# Lightning arrester for outdoor radio lines

## Who needs it and why
Installers of masts and rooftop radios lose equipment when nearby lightning drives a surge down the antenna cable. They need a coaxial lightning arrester that screws in between cable and radio.

## Goals
- Pass signal and DC feed unnoticed; send a surge to earth.
- Be restored on site after wear, with a common hand tool, leaving the earth wire and the mounting in place.

## Electrical targets
- 50 ohm, DC to 6 GHz, VSWR 1.5 or better
- 5 W of radio power together with a 40 V, 1.5 A DC feed
- One surge of 15 kA (8/20 microseconds); no more than 800 V let through

## Must fit
- Type N to MIL-STD-348: plug at one end, bulkhead jack at the other
- Either hangs in the cable or mounts in a D-hole, 16.1 mm round and 15.1 mm over the flat, in a wall of 1 to 5 mm
- Earth wire of 2.5 mm², crimped by the installer

## Size and strength
- At most 80 mm long and 180 g
- Nothing but the earth wire more than 25 mm from the line's axis
- Coupling holds the 445 N pull usual for type N, and 2 N m

## Environment
- Outdoors, -30 to +55 °C
- IP55 with both ends connected

## Business
- 20,000 a year
- Works cost of 12 US dollars or less

## The maker
A connector firm with machining, presswork and assembly. Its suppliers cover casting, moulding, forging, sheet metal, plating, rubber and catalogue components.

**Design reasoning**

## What the surge and the DC feed leave open

The protector must stay off in normal use. Peak radio voltage is √(2 × 5 W × 50 Ω) = 22 V; with the 40 V feed the line reaches 62 V.

| Protector | Result |
|---|---|
| Shorted quarter-wave stub | Shorts the DC feed |
| Semiconductor clamp | Even 10 pF is only 2.7 Ω at 6 GHz |
| Gas tube, 75 V ±20% | May fire at 60 V, below the line's 62 V |
| Gas tube, 90 V ±20% | Fires at 72 V or more; chosen |

I buy an 8 x 6 mm tube rated 20 kA, graded at 0.6 to 0.8 pF.

## Hiding 0.7 pF at 6 GHz

The tube is still 38 Ω across the line at 6 GHz. On a plain 50 Ω line that gives a VSWR of about 3.5, so the line around it has to compensate.

- Plain air line: 3.04 mm rod in a 7 mm bore, 60 × ln(7/3.04) = 50 Ω.
- In PTFE the bore grows to 10 mm for the same 50 Ω.
- Beside the tube, the bare rod runs in an 11.5 mm cavity, about 80 Ω. This adds series inductance.
- A 5.5 x 1.8 mm collar at each side adds capacitance and completes a low-pass ladder.

I estimate a VSWR of 1.3 with a 0.7 pF tube and about 1.5 at the ends of its grade. The collars also locate the rod between the insulators.

## A tube across the line, inside a 25 mm body

The tube stands square to the line under a screwed cap. Measured from the axis, the radius adds up as 0.3 to the rod's flat, 6 for the tube, 2.15 for springs, 2.75 for the cap's floor and 1.2 for its slot: 12.4 mm. On the port's axis a 25 mm round body just covers that; the flat head's sides stand up to 1.4 mm outside the round. A 32 mm body would add about 69 g and break the mass limit.

The earth terminal goes on the body, opposite the cap. On the cap, it would have to come off at every tube change.

Lengthwise, 7 mm of jack seat, 12.5 mm of cavity and 6.5 mm of plug seat make a 26 mm body. With 20.5 mm of plug and 23.5 mm of jack the product is 70 mm long.

## Pressing the tube without crushing it

A rigid cap would turn a few tenths of tolerance into either a gap or a cracked ceramic. A coil spring of 0.8 mm wire gives 0.5 mm² to a 15 kA surge. Five disc springs, stacked alternately, touch on whole circles and offer π × 4.2 × 0.3 = 4 mm² at the bore.

They have 1.25 mm of travel and use 0.6 mm. The force should be about 57 N, or 33 to 75 N over ±0.3 mm, still to be measured. At 75 N the rod bends by 37.5 × (6.5 − 2) = 169 N mm. Its flatted section has a modulus of 1.0 mm³, so the stress is about 170 MPa even with free ends, against a yield of about 400 MPa for hard phosphor bronze.

A small O-ring under the tube's rim keeps tube and springs in the cap when it comes out.

## Three brass pieces instead of one

Body and jack in one piece would need 25 mm bar along the whole jack. A separate jack shell from narrower bar saves π/4 × (25² − 15.9²) × 23.5 mm of brass, about 58 g of swarf, which the cost aim favours.

- **Jack:** its connector thread runs to the tail and screws into the body at 15 N m, about 4.7 kN of clamping. The end face makes the electrical joint.
- **Plug:** pressed in, because the rod's flat must face the port and a thread would stop at any angle. The 16.05 mm land in a 16 mm seat gives about 65 MPa. Over 170 mm² at a friction of 0.15 it holds 1.7 kN and 13 N m.

## Coupling and panel

A split ring sits in facing grooves of plug shell and nut, so the nut turns freely. The pull bears on 19 mm² of ring: 445/19 = 23 MPa.

The jack's flat makes it 14.9 mm across for the D-hole. It runs 0.3 mm below the body's face, so a 1 mm sheet is fully keyed. The panel stops on the body's rim and squeezes a 2 mm O-ring into a 1.55 mm recess, by 22%.

## Pieces and how they are made

| Piece | Material | Process | What it asks of the shape |
|---|---|---|---|
| Body | Brass C360, nickel | Turned; port and terminal milled; laser-marked after plating | Thread relief, blind earth hole |
| Jack shell | Brass C360, nickel | Turned; flat milled | Bores open to the ends |
| Plug shell | Brass C360, nickel | Turned | Lead-ins on pressed diameters |
| Coupling nut | Brass C360, nickel | Turned, knurled | Clear bores beside the thread |
| Tube cap | Brass C360, nickel | Turned; slot milled | Thread ends in a relief |
| Centre conductor | Phosphor bronze, gold | Turned, flatted, slit | Socket bored before slitting |
| Insulator, 2 | PTFE | Turned from rod | Interference and lead-ins |
| Retaining ring | Phosphor bronze | Stamped | One flat thickness |
| Plug gasket | Silicone | Die cut | Flat ring |

A cast body would still need both seats, the port and the threads machined, so at 20,000 a year I stay with bar.

Bought: gas tube, disc springs, three O-rings, M3 screw and washers, crimp lug, lock washer and panel nut.

## Order of assembly

1. Press an insulator into the jack shell; screw the shell into the body with thread locker on the thread only.
2. Press the other insulator, then the conductor, into the plug shell.
3. Press the plug shell home with the conductor's flat toward the port, watching the socket enter its insulator.
4. Fit gasket and retaining ring; push the coupling nut on until it snaps.
5. Load the cap with its O-ring, springs, tube O-ring and tube; screw it in at 2 N m.
6. Fit lug, washers and screw, then the panel O-ring, lock washer and nut.

## Check against the brief

| Target | Verdict |
|---|---|
| VSWR 1.5 to 6 GHz | To be tested; estimated 1.3, about 1.5 at worst, so no margin |
| 5 W with 40 V | Met up to an antenna VSWR of about 2.5: 62 V when matched, against 72 V lowest sparkover. A disconnected antenna could fire the tube: it gives up to 85 V, and if the line must bear that, the tube must be of 106 V or more |
| 1.5 A feed | Met in normal use: 0.7 A/mm² at the pin; recovery after a surge to be tested, and not expected on a feed that holds its 1.5 A, which would need a cut-out |
| 15 kA surge | To be tested; tube rated 20 kA |
| 800 V let through | To be tested; about 600 V expected. Smallest air gap to earth is 1.67 mm |
| Type N | Met: contact plane 9.1 mm deep, pin 1.65 mm |
| D-hole, 1 to 5 mm wall | Met: 15 mm of jack stands beyond the nut at 5 mm |
| 2.5 mm² earth wire | Met by the bought lug |
| Length, mass | Met: 70 mm of 80, 151 g of 180 |
| 25 mm from axis | Met: 21 mm with the lug turned sideways |
| 445 N, 2 N m | Met at nominal fit; the press is weakest, at 1.7 kN and 13 N m. Its tolerance is still to be set; 0.02 mm of interference would leave 0.7 kN and 5 N m |
| Restoring on site | Met where a screwdriver can reach the port: no other tool; earth wire and mounting stay |
| -30 to +55 °C, IP55 | To be tested |
| 12 dollars | Not costed; pieces, plating, bought parts and assembly must be priced before release. Narrow bar for the jack and stock bought parts serve it |

Trade-offs I accept:

- A spare tube must be of the same capacitance grade, or the top of the band is lost.
- Solid brass is heavy for a piece that may hang in a cable.

Still open:

- The DC feed must switch off when the tube shorts the line, or it can keep the arc burning after a surge; such a surge then costs a tube and stops the line until it is renewed. I have to ask the buyer whether his feed does so.
- The jack's flat ends at no fixed angle to the earth terminal and the port. The lug can be swung to suit, the port can't. Unless the buyer's walls leave room all round, the threads of jack and body must be cut to a fixed start.
- The port leaves only 0.75 mm of metal under each shell's seat at its nearest point. Whether that bears the jack's 4.7 kN must be worked out.

One hazard I don't accept: with 10 to 20 V across the arc, a feed that holds its 1.5 A heats the tube with 15 to 30 W, which could burn a hand or set fire to the cable. So the body is laser-marked DC FEED MUST SWITCH OFF WITHIN 1 s OF A SHORT, in four lines of 2 mm letters on its side between port and earth terminal. From such a feed the tube takes 30 J at most. The mark only darkens the surface, so it isn't modelled. It warns but cuts nothing off, so the hazard remains until the buyer confirms such a feed. Before release, a test must show that the arc stays out when the feed returns.

design.py (build123d, millimetres) builds the pieces and their assembly, and ends with product, the parts list, where each made piece names the folder of its shop programs. Its other words: bodies: what moves as one, the first standing still; joins: how the copies of a body hold; joints: a tree, each at 0 in the pose drawn; after: joints that move first; holds_by: the pair that keeps a setting, or hand, or load; flexible: thin and springy; order: each copy with the way it comes from, and how far; show: about six seconds of the product at work; comes_out: pulls right out; yearly: how many are made in a year; spec: the ratings, loads, sizes and flows of such a product; tools: tool points with their payload; tolerances: datums, sizes and fits that matter, by piece.

FILE: design.py
"""Coaxial lightning arrester, 50 ohm, N plug to N bulkhead jack, with a renewable gas tube."""
from math import ceil, cos, pi, radians, sin, tan

from build123d import *


# Type N faces, MIL-STD-348
N_THREAD, N_PITCH = 15.875, 25.4 / 24
N_MINOR = 14.8
LINE_BORE, LINE_D = 7, 3.04  # 50 ohm in air
MOUTH_D, THROAT_D, MOUTH_TAPER, JACK_DEPTH = 8.6, 8.1, 6, 9.1
SLEEVE_D, SLEEVE_L, SLEEVE_SETBACK = 8, 10.3, 0.5  # the plug's outer contact
PIN_D, PIN_L, PIN_SETBACK, PIN_TIP_D, PIN_TAPER = 1.65, 4.8, 5.5, 0.6, 1.2
SOCKET_AHEAD, SOCKET_D, SOCKET_DEPTH, SOCKET_LEAD = 5.05, 1.55, 6.5, 0.2
SLIT_W, SLIT_L, SOCKET_TIP_D = 0.4, 6, 2.9  # four fingers, which the pin spreads to the line's size
SOCKET_LAND, SOCKET_CLEAR_D = 1, 1.75  # the bore is relieved behind its mouth instead of the tips being closed in

# Body; the jack shell is screwed into it and the plug shell is pressed in
EDGE, FINE_EDGE, THREAD_LEAD = 0.3, 0.15, 0.7
BODY_D, BODY_L, BODY_Z, BODY_CHAMFER = 25, 26, 20.5, 0.5
JACK_SEAT, RELIEF_D, RELIEF_L = 7, 16.2, 1.7  # the jack's own thread draws its end onto the seat's floor
SEAT_D, SEAT_STEP, SEAT_DEPTH, PRESS = 16, 4.5, 6.5, 0.05  # for the plug shell
SPIGOT_BORE, SPIGOT_L = 14, 2.2
TAIL_D, SPIGOT_D = SEAT_D + PRESS, SPIGOT_BORE + PRESS
LEAD_L, LEAD_R = 0.6, 0.2  # lead-in of the pressed tail
RECESS_D, RECESS_DEPTH = 21.2, 1.55  # a panel stops on the body and squeezes the O-ring by a fifth
JACK_OUT, NOSE_D, NOSE_L = 23.5, 13.3, 1.8
JACK_FLAT, JACK_FLAT_L = 7, JACK_OUT + 0.3  # for a D-hole 16.1 x 15.1; it ends below the face that the panel lies on

# The line: two collars, the bare rod in the cavity and a tube of 0.7 pF make a low-pass ladder, VSWR 1.3 to 6 GHz
CAVITY_D, COLLAR_D, COLLAR_L, COLLAR_FROM = 11.5, 5.5, 1.8, 6.5  # collars from the tube's axis
TUBE_SEAT, TUBE_SEAT_L = 0.3, 11  # a flat on the rod, this far from its axis
SHELL_BORE, INSULATOR_D, INSULATOR_L = 10, 10.08, 14.5  # 50 ohm round LINE_D in PTFE
INSULATOR_BORE, COLLAR_BORE = 2.95, COLLAR_D - PRESS

# Coupling nut, its retaining ring and the gasket
NUT_D, NUT_L, NUT_BORE, NUT_LEAD = 19, 17, 16.2, 0.8
KNURL_D, KNURL_FROM, KNURL_TO = 20, 3.7, 14.5
KNURL_TEETH, KNURL_ROWS, KNURL_DEPTH, KNURL_GAP = 50, 9, 0.3, 0.03
KNURL_ROOT_D = KNURL_D - 2 * KNURL_DEPTH
NUT_THREAD_FROM, NUT_THREAD_TO = 4.1, 8.8  # MIL-STD-348: the mouth clears a jack's plain barrel
RING_OD, RING_ID, RING_T, RING_GAP, RING_Z = 17.2, 15.2, 0.8, 3.6, 12.5
SHELL_GROOVE_D, NUT_GROOVE_D, GROOVE_W, RING_PLAY = 14, 17.3, 1, 0.05
GASKET_OD, GASKET_ID, GASKET_T = 15, 7.8, 1.5

# Tube holder, opposite the earth terminal; depths run inward from the cap's face
TUBE_D, TUBE_L, TUBE_RIM, CERAMIC_D = 8, 6, 0.5, 7.6
SPRING_OD, SPRING_ID, SPRING_T, SPRING_FREE = 8, 4.2, 0.3, 0.55  # DIN 2093 B 8
SPRINGS, SPRING_FITTED = 5, 0.43  # stacked alternately: 57 N at 0.6 of their 1.25 travel
CAP_FACE, CAP_D, CAP_HEAD, CAP_BORE, SLOT_W, SLOT_DEPTH = 12.4, 13, 2, 13.2, 1.5, 1.2
CAP_THREAD, CAP_PITCH, CAP_THREAD_TO = 11, 0.75, 7
CAP_L, CAP_CORE_D, CAP_RELIEF_L = 8.6, 9.9, 1.5
SEAL_ID, SEAL_CORD, GLAND_D, GLAND_L = 9.5, 1, 11.5, 1.4  # the cap's O-ring lies in its thread relief
POCKET_D, POCKET_LIP = 8.2, 0.5
KEEPER_ID, KEEPER_CORD, KEEPER_GROOVE_D, KEEPER_GROOVE_W = 7.5, 0.8, 9, 1.2  # an O-ring under the tube's rim keeps tube and springs in the cap

# Earth terminal
EARTH_FACE, EARTH_SEAT_D = 12, 11  # spot face in the body
SCREW_D, SCREW_PITCH, SCREW_L, HEAD_D, HEAD_H, HEAD_ROUND = 3, 0.5, 6, 5.6, 2.4, 1.3
CROSS_D, CROSS_W, CROSS_DEPTH, CROSS_TURN = 3.6, 0.8, 1.7, 15
TAP_DEPTH, TAP_DRILL_DEPTH = 4.45, 5.2
WASHER_OD, WASHER_ID, WASHER_T = 7, 3.2, 0.5
SPLIT_OD, SPLIT_ID, SPLIT_T, SPLIT_GAP = 5.6, 3.1, 1, 0.2
LUG_T, EYE_D, EYE_HOLE, NECK_W, NECK_TAPER, LUG_SWING = 0.8, 8.5, 3.2, 3.6, 19, 26
CRANK_FROM, CRANK_TO, CRANK_H = 3.6, 4.8, 0.6  # the tongue rises over the spot face's rim
BARREL_FROM, BARREL_L, BARREL_D, BARREL_BLEND, BARREL_SEAM = 7.8, 4.8, 4.2, 1.5, 0.1

# Panel fittings
ORING_ID, ORING_CORD = 15.5, 2
ORING_PROUD = 0.8  # unmounted, it rides on the jack's thread; the panel pushes it down into the recess
LOCK_OD, LOCK_T = 20.4, 0.4
LOCK_ID, LOCK_ROOT_D, TEETH, TOOTH_W, TOOTH_TWIST = 16.1, 18.4, 12, 2, 15
HEX_AF, HEX_T, HEX_CHAMFER, HEX_TURN = 19, 2.5, 30, 35

# Heights in the product
BODY_TOP = BODY_Z + BODY_L
EARTH_Z = BODY_Z + BODY_L / 2
TUBE_Z = (BODY_Z + SEAT_DEPTH + BODY_TOP - JACK_SEAT) / 2
TOP = BODY_TOP + JACK_OUT
JACK_L = JACK_OUT + JACK_SEAT
PLUG_L = BODY_Z + SEAT_DEPTH - SLEEVE_SETBACK
SHOULDER_Z = SLEEVE_SETBACK + SLEEVE_L
SHELL_DEPTH = TUBE_Z + COLLAR_FROM + INSULATOR_L - (TOP - JACK_L)  # of the insulator's seat in either shell
PIN_Z = SLEEVE_SETBACK + PIN_SETBACK - PIN_L
SOCKET_Z = TOP - JACK_DEPTH + SOCKET_AHEAD
POCKET_FLOOR = TUBE_SEAT + TUBE_L + SPRINGS * SPRING_FITTED  # from the axis
POCKET_DEPTH = POCKET_FLOOR - (CAP_FACE - CAP_L)
TOOTH_PROUD = (TOOTH_W * sin(radians(TOOTH_TWIST)) + LOCK_T * cos(radians(TOOTH_TWIST)) - LOCK_T) / 2
LOCK_Z = BODY_TOP + ORING_PROUD + TOOTH_PROUD
HEX_Z = LOCK_Z + LOCK_T + TOOTH_PROUD
CAP_TURNS = ceil(BODY_D / 2 / CAP_PITCH)  # until the tube is clear of the body; after five turns the cap is pulled
HEX_TURNS = round((TOP - NOSE_L - HEX_Z) / N_PITCH)  # until the panel nut is off
SCREW_TURNS = ceil((SCREW_L - LUG_T - WASHER_T - SPLIT_T) / SCREW_PITCH)  # until the earth screw is out

UP = (Align.CENTER, Align.CENTER, Align.MIN)
DOWN = (Align.CENTER, Align.CENTER, Align.MAX)


def rim(part, d, z):
    """The round edges of diameter d at height z."""
    return [e for e in part.edges().filter_by(GeomType.CIRCLE)
            if abs(2 * e.radius - d) < 1e-3 and (e.arc_center - Vector(0, 0, z)).length < 1e-3]


def make_body():
    with BuildPart() as body:
        Cylinder(BODY_D / 2, BODY_L, align=UP)
        chamfer(body.edges().filter_by(GeomType.CIRCLE), BODY_CHAMFER)
        with Locations(Rot(180, 0, 0)):  # plug seat
            CounterBoreHole(SPIGOT_BORE / 2, SEAT_D / 2, SEAT_STEP, SEAT_DEPTH)
        chamfer(rim(body, SEAT_D, 0), EDGE)
        with Locations((0, 0, BODY_L)):  # O-ring recess, cavity and the jack's seat, 5/8-24 UNEF
            CounterBoreHole(CAVITY_D / 2, RECESS_D / 2, RECESS_DEPTH)
            Hole(N_THREAD / 2, JACK_SEAT)
        with Locations((0, 0, BODY_L - JACK_SEAT)):
            Cylinder(RELIEF_D / 2, RELIEF_L, align=UP, mode=Mode.SUBTRACT)
        with Locations(Location((0, CAP_FACE, TUBE_Z - BODY_Z), (-90, 0, 0))):  # port for the tube cap, M11 x 0.75
            CounterBoreHole(CAP_THREAD / 2, CAP_BORE / 2, CAP_HEAD, CAP_FACE)
            with Locations((0, 0, -CAP_HEAD)):
                CounterSinkHole(GLAND_D / 2, GLAND_D / 2 + FINE_EDGE, GLAND_L, 60)
        with Locations(Location((0, -EARTH_FACE, EARTH_Z - BODY_Z), (90, 0, 0))):  # earth terminal: spot face and M3, blind
            Cylinder(EARTH_SEAT_D / 2, BODY_D, align=UP, mode=Mode.SUBTRACT)
            CounterBoreHole((SCREW_D - SCREW_PITCH) / 2, SCREW_D / 2, TAP_DEPTH, TAP_DRILL_DEPTH)
    return body.part


def make_jack_shell():
    with BuildPart() as shell:
        Cylinder(N_THREAD / 2, JACK_L - NOSE_L, align=UP)  # 5/8-24 UNEF from end to end
        chamfer(shell.edges().filter_by(GeomType.CIRCLE), THREAD_LEAD)
        Cylinder(NOSE_D / 2, JACK_L, align=UP)
        chamfer(rim(shell, NOSE_D, JACK_L), EDGE)
        with Locations((0, 0, JACK_L)):  # N jack mouth
            CounterBoreHole(LINE_BORE / 2, THROAT_D / 2, JACK_DEPTH)
            Cone(THROAT_D / 2, MOUTH_D / 2, MOUTH_TAPER, align=DOWN, mode=Mode.SUBTRACT)
        Cylinder(SHELL_BORE / 2, SHELL_DEPTH, align=UP, mode=Mode.SUBTRACT)
        with Locations((0, JACK_FLAT, JACK_L)):
            Box(N_THREAD, N_THREAD, JACK_FLAT_L, align=(Align.CENTER, Align.MIN, Align.MAX), mode=Mode.SUBTRACT)
    return shell.part


def make_plug_shell():
    with BuildPart() as shell:
        for d, top in (TAIL_D, PLUG_L - SPIGOT_L), (SPIGOT_D, PLUG_L):
            with Locations((0, 0, SLEEVE_L)):
                Cylinder(d / 2, top - SLEEVE_L, align=UP)
            chamfer(rim(shell, d, top), LEAD_R, LEAD_L, reference=shell.faces().sort_by(Axis.Z)[-1])
        Cylinder(SLEEVE_D / 2, SLEEVE_L, align=UP)  # N plug outer contact
        with Locations((0, 0, PLUG_L)):
            CounterBoreHole(LINE_BORE / 2, SHELL_BORE / 2, SHELL_DEPTH)
        chamfer(rim(shell, TAIL_D, SLEEVE_L), EDGE)
        chamfer(rim(shell, SLEEVE_D, 0), FINE_EDGE)
        with BuildSketch(Plane.XY.offset(RING_Z - SLEEVE_SETBACK)):  # deep enough to swallow the ring
            Circle(TAIL_D)
            Circle(SHELL_GROOVE_D / 2, mode=Mode.SUBTRACT)
        extrude(amount=GROOVE_W, mode=Mode.SUBTRACT)
    return shell.part


def make_coupling_nut():
    across, row = pi * KNURL_ROOT_D / KNURL_TEETH / 2, (KNURL_TO - KNURL_FROM) / (KNURL_ROWS + 1)
    with BuildPart() as diamond:
        with BuildSketch(Plane.YZ.offset(-KNURL_GAP)):
            Polygon((across - KNURL_GAP, 0), (0, row - KNURL_GAP), (KNURL_GAP - across, 0), (0, KNURL_GAP - row), align=None)
        extrude(amount=KNURL_GAP + KNURL_DEPTH, taper=45)
    with BuildPart() as nut:
        Cylinder(NUT_D / 2, NUT_L, align=UP)
        chamfer(nut.edges().filter_by(GeomType.CIRCLE), EDGE)
        with Locations((0, 0, KNURL_FROM)):
            Cylinder(KNURL_ROOT_D / 2, KNURL_TO - KNURL_FROM, align=UP)
        with Locations((0, 0, NUT_L)):  # 5/8-24 UNEF between two clear bores
            CounterBoreHole(N_THREAD / 2, NUT_BORE / 2, NUT_L - NUT_THREAD_TO)
        Cylinder(NUT_BORE / 2, NUT_THREAD_FROM, align=UP, mode=Mode.SUBTRACT)
        with Locations((0, 0, NUT_THREAD_FROM)):
            Cone(NUT_BORE / 2, 0, NUT_BORE / 2, align=UP, mode=Mode.SUBTRACT)
        chamfer(rim(nut, NUT_BORE, NUT_L), NUT_LEAD)  # closes the retaining ring as the nut is pushed on
        with Locations((0, 0, RING_Z + RING_T + RING_PLAY)):
            Cylinder(NUT_GROOVE_D / 2, GROOVE_W, align=DOWN, mode=Mode.SUBTRACT)
        rows = [Location((0, 0, KNURL_FROM + (n + 1) * row), (0, 0, n * 180 / KNURL_TEETH)) for n in range(KNURL_ROWS)]
        with Locations(rows), PolarLocations(KNURL_ROOT_D / 2, KNURL_TEETH):  # rolled diamond knurl, DIN 82 RGE 1.2
            add(diamond.part)
    return nut.part


def make_centre_conductor():
    """Built at its height in the product."""
    shoulder = PIN_Z + PIN_L
    with BuildPart() as rod:
        with BuildSketch(Plane.XZ):  # N pin, rod and socket
            Polygon((0, PIN_Z), (PIN_TIP_D / 2, PIN_Z), (PIN_D / 2, PIN_Z + PIN_TAPER), (PIN_D / 2, shoulder), (LINE_D / 2, shoulder),
                    (LINE_D / 2, SOCKET_Z - SLIT_L), (SOCKET_TIP_D / 2, SOCKET_Z), (0, SOCKET_Z), align=None)
        revolve(axis=Axis.Z)
        chamfer(rim(rod, LINE_D, shoulder), FINE_EDGE)
        for side in -1, 1:
            with Locations((0, 0, TUBE_Z + side * (COLLAR_FROM + COLLAR_L / 2))):
                Cylinder(COLLAR_D / 2, COLLAR_L)
            chamfer(rim(rod, COLLAR_D, TUBE_Z + side * (COLLAR_FROM + COLLAR_L)), FINE_EDGE)
        with Locations((0, 0, SOCKET_Z)):  # N socket, for a pin of 1.60 to 1.68
            CounterSinkHole(SOCKET_D / 2, SOCKET_D / 2 + SOCKET_LEAD, SOCKET_DEPTH, 90)
            with Locations((0, 0, -SOCKET_LAND)):
                Cylinder(SOCKET_CLEAR_D / 2, SLIT_L - SOCKET_LAND, align=DOWN, mode=Mode.SUBTRACT)
            with PolarLocations(0, 2, angular_range=180):
                Box(COLLAR_D, SLIT_W, SLIT_L, align=DOWN, mode=Mode.SUBTRACT)
        with Locations((0, TUBE_SEAT, TUBE_Z)):
            Box(COLLAR_D, COLLAR_D, TUBE_SEAT_L, align=(Align.CENTER, Align.MIN, Align.CENTER), mode=Mode.SUBTRACT)
    return rod.part


def make_tube_cap():
    with BuildPart() as cap:
        with Locations((0, 0, -CAP_THREAD_TO)):  # M11 x 0.75
            Cylinder(CAP_THREAD / 2, CAP_THREAD_TO - CAP_HEAD - CAP_RELIEF_L, align=UP)
        chamfer(rim(cap, CAP_THREAD, -CAP_THREAD_TO), (CAP_THREAD - CAP_CORE_D) / 2)
        Cylinder(CAP_CORE_D / 2, CAP_L, align=DOWN)
        Cylinder(CAP_D / 2, CAP_HEAD, align=DOWN)
        chamfer(rim(cap, CAP_D, 0), EDGE)
        with Locations(Location((0, 0, -CAP_L), (180, 0, 0))):  # pocket for springs and tube
            CounterSinkHole(POCKET_D / 2, POCKET_D / 2 + FINE_EDGE, POCKET_DEPTH, 90)
        with Locations((0, 0, POCKET_LIP - CAP_L)):
            Cylinder(KEEPER_GROOVE_D / 2, KEEPER_GROOVE_W, align=UP, mode=Mode.SUBTRACT)
        Box(CAP_D, SLOT_W, SLOT_DEPTH, align=DOWN, mode=Mode.SUBTRACT)
    return cap.part


def make_contact_spring():
    """One disc at its fitted height, about its middle plane, the outer edge down."""
    half = SPRING_FITTED / 2
    with BuildPart() as disc:
        with BuildSketch(Plane.XZ):
            Polygon((SPRING_OD / 2, -half), (SPRING_OD / 2, SPRING_T - half), (SPRING_ID / 2, half), (SPRING_ID / 2, half - SPRING_T), align=None)
        revolve(axis=Axis.Z)
    return disc.part


def make_earth_lug():
    start = BARREL_FROM - BARREL_BLEND
    underside = [(-EYE_D, 0), (CRANK_FROM, 0), (CRANK_TO, CRANK_H), (BARREL_FROM, CRANK_H)]
    with BuildPart() as lug:
        with BuildSketch():
            with BuildLine():
                side = Line((BARREL_FROM, NECK_W / 2), Vector(0, EYE_D / 2).rotate(Axis.Z, -NECK_TAPER))
                RadiusArc(side @ 1, (-EYE_D / 2, 0), -EYE_D / 2)
                Line(side @ 0, (BARREL_FROM, 0))
                mirror(about=Plane.XZ)
            make_face()
            Circle(EYE_HOLE / 2, mode=Mode.SUBTRACT)
        extrude(amount=BARREL_D)
        with BuildSketch(Plane.XZ):  # the cranked tongue
            Polygon(*underside, *[(x, z + LUG_T) for x, z in reversed(underside)], align=None)
            fillet(vertices().filter_by_position(Axis.X, CRANK_FROM, CRANK_TO), LUG_T)
        extrude(amount=EYE_D, both=True, mode=Mode.INTERSECT)
        with BuildSketch(Plane.YZ.offset(start)):  # rolled crimp barrel for 2.5 mm2
            with Locations((0, CRANK_H + BARREL_D / 2)):
                Circle(BARREL_D / 2)
                Circle(BARREL_D / 2 - LUG_T, mode=Mode.SUBTRACT)
                Rectangle(BARREL_SEAM, BARREL_D, align=(Align.CENTER, Align.MIN), mode=Mode.SUBTRACT)
        extrude(amount=BARREL_BLEND + BARREL_L)
        with BuildSketch(Plane.XZ), Locations((0, CRANK_H)):  # its sides run down into the neck
            Polygon((start, LUG_T), (BARREL_FROM, BARREL_D / 2), (BARREL_FROM, BARREL_D), (start, BARREL_D), align=None)
        extrude(amount=BARREL_D, both=True, mode=Mode.SUBTRACT)
    return lug.part


def make_lock_washer():
    with BuildPart() as washer:
        with Locations((0, 0, LOCK_T / 2)), PolarLocations(LOCK_ID / 2, TEETH):  # twisted teeth bite into panel and nut
            Box((LOCK_ROOT_D - LOCK_ID) / 2 + FINE_EDGE, TOOTH_W, LOCK_T, rotation=(TOOTH_TWIST, 0, 0), align=(Align.MIN, Align.CENTER, Align.CENTER))
        add(ring(LOCK_OD, LOCK_ROOT_D, LOCK_T))
    return washer.part


def make_panel_nut():
    with BuildPart() as nut:
        with BuildSketch():
            RegularPolygon(HEX_AF / 2, 6, major_radius=False)
        extrude(amount=HEX_T)
        with BuildSketch(Plane.XZ):  # 5/8-24 UNEF, and the chamfers on both faces
            Polygon((N_THREAD / 2, 0), (HEX_AF / 2, 0), (HEX_AF / 2 + HEX_T / 2 / tan(radians(HEX_CHAMFER)), HEX_T / 2),
                    (HEX_AF / 2, HEX_T), (N_THREAD / 2, HEX_T), align=None)
        revolve(axis=Axis.Z, mode=Mode.INTERSECT)
    return nut.part


def ring(outer, inner, t, gap=0):
    """A plain ring, split if it has a gap."""
    with BuildPart() as piece:
        with BuildSketch():
            Circle(outer / 2)
            Circle(inner / 2, mode=Mode.SUBTRACT)
            if gap:
                Rectangle(outer, gap, align=(Align.MIN, Align.CENTER), mode=Mode.SUBTRACT)
        extrude(amount=t)
    return piece.part


def make_insulator():
    with BuildPart() as bead:
        add(ring(INSULATOR_D, INSULATOR_BORE, INSULATOR_L))
        Cylinder(COLLAR_BORE / 2, COLLAR_L, align=UP, mode=Mode.SUBTRACT)
        chamfer(rim(bead, INSULATOR_D, INSULATOR_L) + rim(bead, INSULATOR_BORE, COLLAR_L), EDGE)  # lead-ins
    return bead.part


def make_retaining_ring():
    return ring(RING_OD, RING_ID, RING_T, RING_GAP)


def make_plug_gasket():
    return ring(GASKET_OD, GASKET_ID, GASKET_T)


def make_flat_washer():
    return ring(WASHER_OD, WASHER_ID, WASHER_T)


def make_spring_washer():
    return ring(SPLIT_OD, SPLIT_ID, SPLIT_T, SPLIT_GAP)


def make_o_ring(bore, cord):
    with BuildPart() as seal:
        Torus((bore + cord) / 2, cord / 2)
    return seal.part


def make_gas_discharge_tube():
    with BuildPart() as tube:
        Cylinder(CERAMIC_D / 2, TUBE_L, align=UP)
        with Locations((0, 0, 0), (0, 0, TUBE_L - TUBE_RIM)):  # electrodes
            Cylinder(TUBE_D / 2, TUBE_RIM, align=UP)
    return tube.part


def make_earth_screw():
    with BuildPart() as screw:
        Cylinder(HEAD_D / 2, HEAD_H, align=UP)
        fillet(rim(screw, HEAD_D, HEAD_H), HEAD_ROUND)
        Cylinder(SCREW_D / 2, SCREW_L, align=DOWN)
        chamfer(rim(screw, SCREW_D, -SCREW_L), EDGE)
        for plane in Plane.XZ, Plane.YZ:  # cross recess
            with BuildSketch(plane):
                Polygon((-CROSS_D / 2, HEAD_H), (0, HEAD_H - CROSS_DEPTH), (CROSS_D / 2, HEAD_H), align=None)
            extrude(amount=CROSS_W / 2, both=True, mode=Mode.SUBTRACT)
    return screw.part


def front(r, turn=0):
    """A place on the earth screw, r from the axis, its z pointing outward."""
    return Location((0, -r, EARTH_Z), (90, 0, turn))


def back(r):
    """A place in the tube's port, r from the axis, its z pointing outward."""
    return Location((0, r, TUBE_Z), (-90, 0, 0))


if __name__ == "__main__":
    insulator, disc = make_insulator(), make_contact_spring()
    assembly = Compound(children=[
        Location((0, 0, BODY_Z)) * make_body(),  # Body-1
        Location((0, 0, TOP - JACK_L)) * make_jack_shell(),  # Jack shell-1
        Location((0, 0, SLEEVE_SETBACK)) * make_plug_shell(),  # Plug shell-1
        Location((0, 0, TUBE_Z + COLLAR_FROM)) * insulator,  # Insulator-1
        Location((0, 0, TUBE_Z - COLLAR_FROM), (180, 0, 0)) * insulator,  # Insulator-2
        Location() * make_centre_conductor(),  # Centre conductor-1
        Location((0, 0, SHOULDER_Z - GASKET_T)) * make_plug_gasket(),  # Plug gasket-1
        Location((0, 0, RING_Z)) * make_retaining_ring(),  # Retaining ring-1
        Location() * make_coupling_nut(),  # Coupling nut-1
        back(TUBE_SEAT) * make_gas_discharge_tube(),  # Gas discharge tube-1
        *[back(POCKET_FLOOR - (n + 0.5) * SPRING_FITTED) * Rot(180 * (n + 1), 0, 0) * disc for n in range(SPRINGS)],  # Contact spring
        back(CAP_FACE) * make_tube_cap(),  # Tube cap-1
        back(CAP_FACE - CAP_HEAD - GLAND_L / 2) * make_o_ring(SEAL_ID, SEAL_CORD),  # Cap O-ring-1
        back(CAP_FACE - CAP_L + POCKET_LIP + KEEPER_GROOVE_W / 2) * make_o_ring(KEEPER_ID, KEEPER_CORD),  # Tube O-ring-1
        front(EARTH_FACE, LUG_SWING - 90) * make_earth_lug(),  # Earth lug-1
        front(EARTH_FACE + LUG_T) * make_flat_washer(),  # Flat washer-1
        front(EARTH_FACE + LUG_T + WASHER_T) * make_spring_washer(),  # Spring washer-1
        front(EARTH_FACE + LUG_T + WASHER_T + SPLIT_T, CROSS_TURN) * make_earth_screw(),  # Earth screw-1
        Location((0, 0, BODY_TOP + ORING_PROUD - ORING_CORD / 2)) * make_o_ring(ORING_ID, ORING_CORD),  # Panel O-ring-1
        Location((0, 0, LOCK_Z)) * make_lock_washer(),  # Lock washer-1
        Location((0, 0, HEX_Z), (0, 0, HEX_TURN)) * make_panel_nut(),  # Panel nut-1
    ])


def thread(male, d, pitch, start, end):
    return {"male": male, "d": d, "pitch": pitch, "from": start, "to": end}


BRASS = {"material": "brass C360", "finish": "nickel"}
FRONT, BACK, ABOVE, BELOW = [0, -1, 0], [0, 1, 0], [0, 0, 1], [0, 0, -1]
TERMINAL = {"at": [0, -EARTH_FACE, EARTH_Z], "axis": FRONT}
STACK = [f"Contact spring-{n + 1}" for n in range(SPRINGS)]
product = {
    "name": "Coaxial lightning arrester, N plug to N bulkhead jack",
    "yearly": 20000,
    "pieces": {
        "Body": {"folder": "body", **BRASS, "threads": [
            thread(False, N_THREAD, N_PITCH, [0, 0, BODY_L - RECESS_DEPTH], [0, 0, BODY_L - JACK_SEAT + RELIEF_L]),
            thread(False, CAP_THREAD, CAP_PITCH, [0, CAP_FACE - CAP_HEAD - GLAND_L, TUBE_Z - BODY_Z], [0, CAVITY_D / 2, TUBE_Z - BODY_Z]),
            thread(False, SCREW_D, SCREW_PITCH, [0, -EARTH_FACE, EARTH_Z - BODY_Z], [0, TAP_DEPTH - EARTH_FACE, EARTH_Z - BODY_Z])]},
        "Jack shell": {"folder": "jack_shell", **BRASS, "threads": [thread(True, N_THREAD, N_PITCH, [0, 0, 0], [0, 0, JACK_L - NOSE_L])]},
        "Plug shell": {"folder": "plug_shell", **BRASS},
        "Coupling nut": {"folder": "coupling_nut", **BRASS, "threads": [thread(False, N_THREAD, N_PITCH, [0, 0, NUT_THREAD_FROM], [0, 0, NUT_THREAD_TO])]},
        "Tube cap": {"folder": "tube_cap", **BRASS, "threads": [thread(True, CAP_THREAD, CAP_PITCH, [0, 0, -CAP_THREAD_TO], [0, 0, -CAP_HEAD - CAP_RELIEF_L])]},
        "Centre conductor": {"folder": "conductor", "material": "phosphor bronze", "finish": "gold"},
        "Insulator": {"folder": "insulator", "material": "PTFE", "finish": "white plastic"},
        "Retaining ring": {"folder": "retaining_ring", "material": "phosphor bronze", "finish": "bronze", "flexible": True},
        "Plug gasket": {"folder": "plug_gasket", "material": "silicone", "finish": "#c4452a rubber"},
        "Contact spring": {"bought": f"disc spring DIN 2093 B, {SPRING_OD} x {SPRING_ID} x {SPRING_T}, {SPRING_FREE} free, CuBe2, silver plated",
                           "material": "beryllium copper", "finish": "silver", "grams": 0.09, "flexible": True},
        "Gas discharge tube": {"bought": "gas discharge tube 8 x 6 for coaxial lines, 90 V, 20 kA, 0.6 to 0.8 pF",
                               "material": "ceramic and copper", "finish": "white ceramic", "grams": 1.3},
        "Panel nut": {"bought": f"thin panel nut 5/8-24, hexagon {HEX_AF}, {HEX_T} thick, brass", **BRASS, "grams": 2.7,
                      "threads": [thread(False, N_THREAD, N_PITCH, [0, 0, 0], [0, 0, HEX_T])]},
        "Lock washer": {"bought": "internal tooth lock washer 5/8 for N bulkhead jacks", "material": "phosphor bronze", "finish": "nickel", "grams": 0.3},
        "Earth lug": {"bought": "bare ring terminal 2.5 mm2, M3, rolled barrel, cranked tongue", "material": "copper, tinned", "finish": "tin", "grams": 0.8},
        "Panel O-ring": {"bought": f"ORING {ORING_ID}x{ORING_CORD}", "material": "silicone", "finish": "#c4452a rubber"},
        "Cap O-ring": {"bought": f"ORING {SEAL_ID}x{SEAL_CORD}", "material": "silicone", "finish": "#c4452a rubber"},
        "Tube O-ring": {"bought": f"ORING {KEEPER_ID}x{KEEPER_CORD}", "material": "silicone", "finish": "#c4452a rubber"},
        "Earth screw": {"bought": "ISO7045 M3x6", "material": "stainless steel 304", "finish": "stainless steel"},
        "Flat washer": {"bought": "ISO7089 M3", "material": "stainless steel 304", "finish": "stainless steel"},
        "Spring washer": {"bought": "spring lock washer M3, DIN 7980, square section, 3.1 x 5.6 x 1", "material": "stainless spring steel 301", "finish": "stainless steel", "grams": 0.1},
    },
    "tolerances": {"Centre conductor": {"features": [  # the socket's land, bored and gauged before slitting
        {"at": [0, 0, SOCKET_Z - SOCKET_LAND / 2], "d": SOCKET_D, "size": "H9"}]}},
    "bodies": {"housing": ["Body-1"], "coupling": ["Coupling nut-1"], "panel nut": ["Panel nut-1"],
               "cap": ["Tube cap-1", "Cap O-ring-1", *STACK, "Tube O-ring-1", "Gas discharge tube-1"],
               "terminal": ["Earth lug-1", "Flat washer-1", "Spring washer-1"], "screw": ["Earth screw-1"]},
    "joins": [
        ["Jack shell-1", "Body-1", "glue"],  # screwed home at 15 N m; high-strength thread locker locks and seals it
        ["Plug shell-1", "Body-1", "press"],
        ["Insulator-1", "Jack shell-1", "press"], ["Insulator-2", "Plug shell-1", "press"],
        ["Centre conductor-1", "Insulator-1", "press"], ["Centre conductor-1", "Insulator-2", "press"],
        ["Plug gasket-1", "Plug shell-1", "press"], ["Panel O-ring-1", "Jack shell-1", "press"],  # both only stretched on
        ["Retaining ring-1", "Plug shell-1", "snap"],
    ],
    "joints": [
        {"name": "couple", "type": "hinge", "on": "housing", "moves": "coupling", "at": [0, 0, RING_Z], "axis": ABOVE},
        {"name": "clamp", "type": "screw", "on": "housing", "moves": "panel nut", "at": [0, 0, HEX_Z], "axis": ABOVE,
         "pitch": N_PITCH, "range": [0, 360 * HEX_TURNS], "comes_out": True},
        {"name": "renew", "type": "screw", "on": "housing", "moves": "cap", "at": [0, CAP_FACE, TUBE_Z], "axis": BACK,
         "pitch": CAP_PITCH, "range": [0, 360 * CAP_TURNS], "comes_out": True},  # tightened onto its shoulder at 2 N m
        {"name": "earth", "type": "screw", "on": "housing", "moves": "screw", **TERMINAL, "pitch": SCREW_PITCH, "comes_out": True,
         "range": [0, 360 * SCREW_TURNS]},
        {"name": "aim", "type": "hinge", "on": "housing", "moves": "terminal", **TERMINAL, "after": {"earth": 720},
         "holds_by": ["Earth lug-1", "Body-1"]},  # clamped by the screw; the loose washers turn with the lug
    ],
    "order": [
        {"put": ["Body-1"]},
        {"group": "jack", "steps": [{"put": ["Jack shell-1"]}, {"put": ["Insulator-1"], "from": BELOW, "travel": 25}]},
        {"put": ["@jack"], "from": ABOVE, "travel": 15},
        {"group": "plug", "steps": [{"put": ["Plug shell-1"]}, {"put": ["Insulator-2"], "from": ABOVE, "travel": 20},
                                    {"put": ["Centre conductor-1"], "from": ABOVE, "travel": 30}]},
        {"put": ["@plug"], "from": BELOW, "travel": 50},  # the tube's seat toward the port, through which the socket is seen in
        {"put": ["Plug gasket-1"], "from": BELOW, "travel": 15},
        {"put": ["Retaining ring-1"], "from": BELOW, "travel": 20},  # spread over a cone
        {"put": ["Coupling nut-1"], "from": BELOW, "travel": 25},
        {"group": "cap", "steps": [{"put": ["Tube cap-1"]}, *[{"put": [copy], "from": FRONT, "travel": 10}
                                                             for copy in ("Cap O-ring-1", *STACK, "Tube O-ring-1", "Gas discharge tube-1")]]},
        {"put": ["@cap"], "from": BACK, "travel": 15},
        *[{"put": [copy], "from": FRONT, "travel": 12} for copy in ("Earth lug-1", "Flat washer-1", "Spring washer-1", "Earth screw-1")],
        *[{"put": [copy], "from": ABOVE, "travel": 30} for copy in ("Panel O-ring-1", "Lock washer-1", "Panel nut-1")],
    ],
    "show": [{"move": {"clamp": 360 * HEX_TURNS / 2}, "seconds": 1}, {"move": {"clamp": 0}, "seconds": 1},
             {"move": {"earth": 720}, "seconds": 0.5}, {"move": {"aim": -60}, "seconds": 0.5}, {"move": {"earth": 0}, "seconds": 0.5},
             {"move": {"couple": 720}, "seconds": 1}, {"move": {"renew": 360 * CAP_TURNS}, "seconds": 1.2}, {"move": {"renew": 0}, "seconds": 1.2}],
    "spec": {
        "size": [BODY_D, None, TOP], "grams": 151,
        "mates": [["Jack shell-1", "5/8-24"], ["Coupling nut-1", "5/8-24"], ["Jack shell-1", "N jack"], ["Plug shell-1", "N plug"],
                  ["Jack shell-1", "bulkhead for a D-shaped cut-out"], ["Earth lug-1", "crimp barrel"]],
        "swap": {"pull": BACK, "grip": "Tube cap-1", "release": "renew", "live": False, "tools": True},
        "volts": 90, "amps": 5, "ka": 20,  # the tube's sparkover, its 50 Hz discharge and its largest 8/20 us surge
        "ohms": 50, "watts_lost": 0.45, "ip": "IP55",  # loss at 10 W; sealed only when both ends are mated
        "loads": [{"on": "Coupling nut-1", "newtons": 445, "way": BELOW}],
    },
}
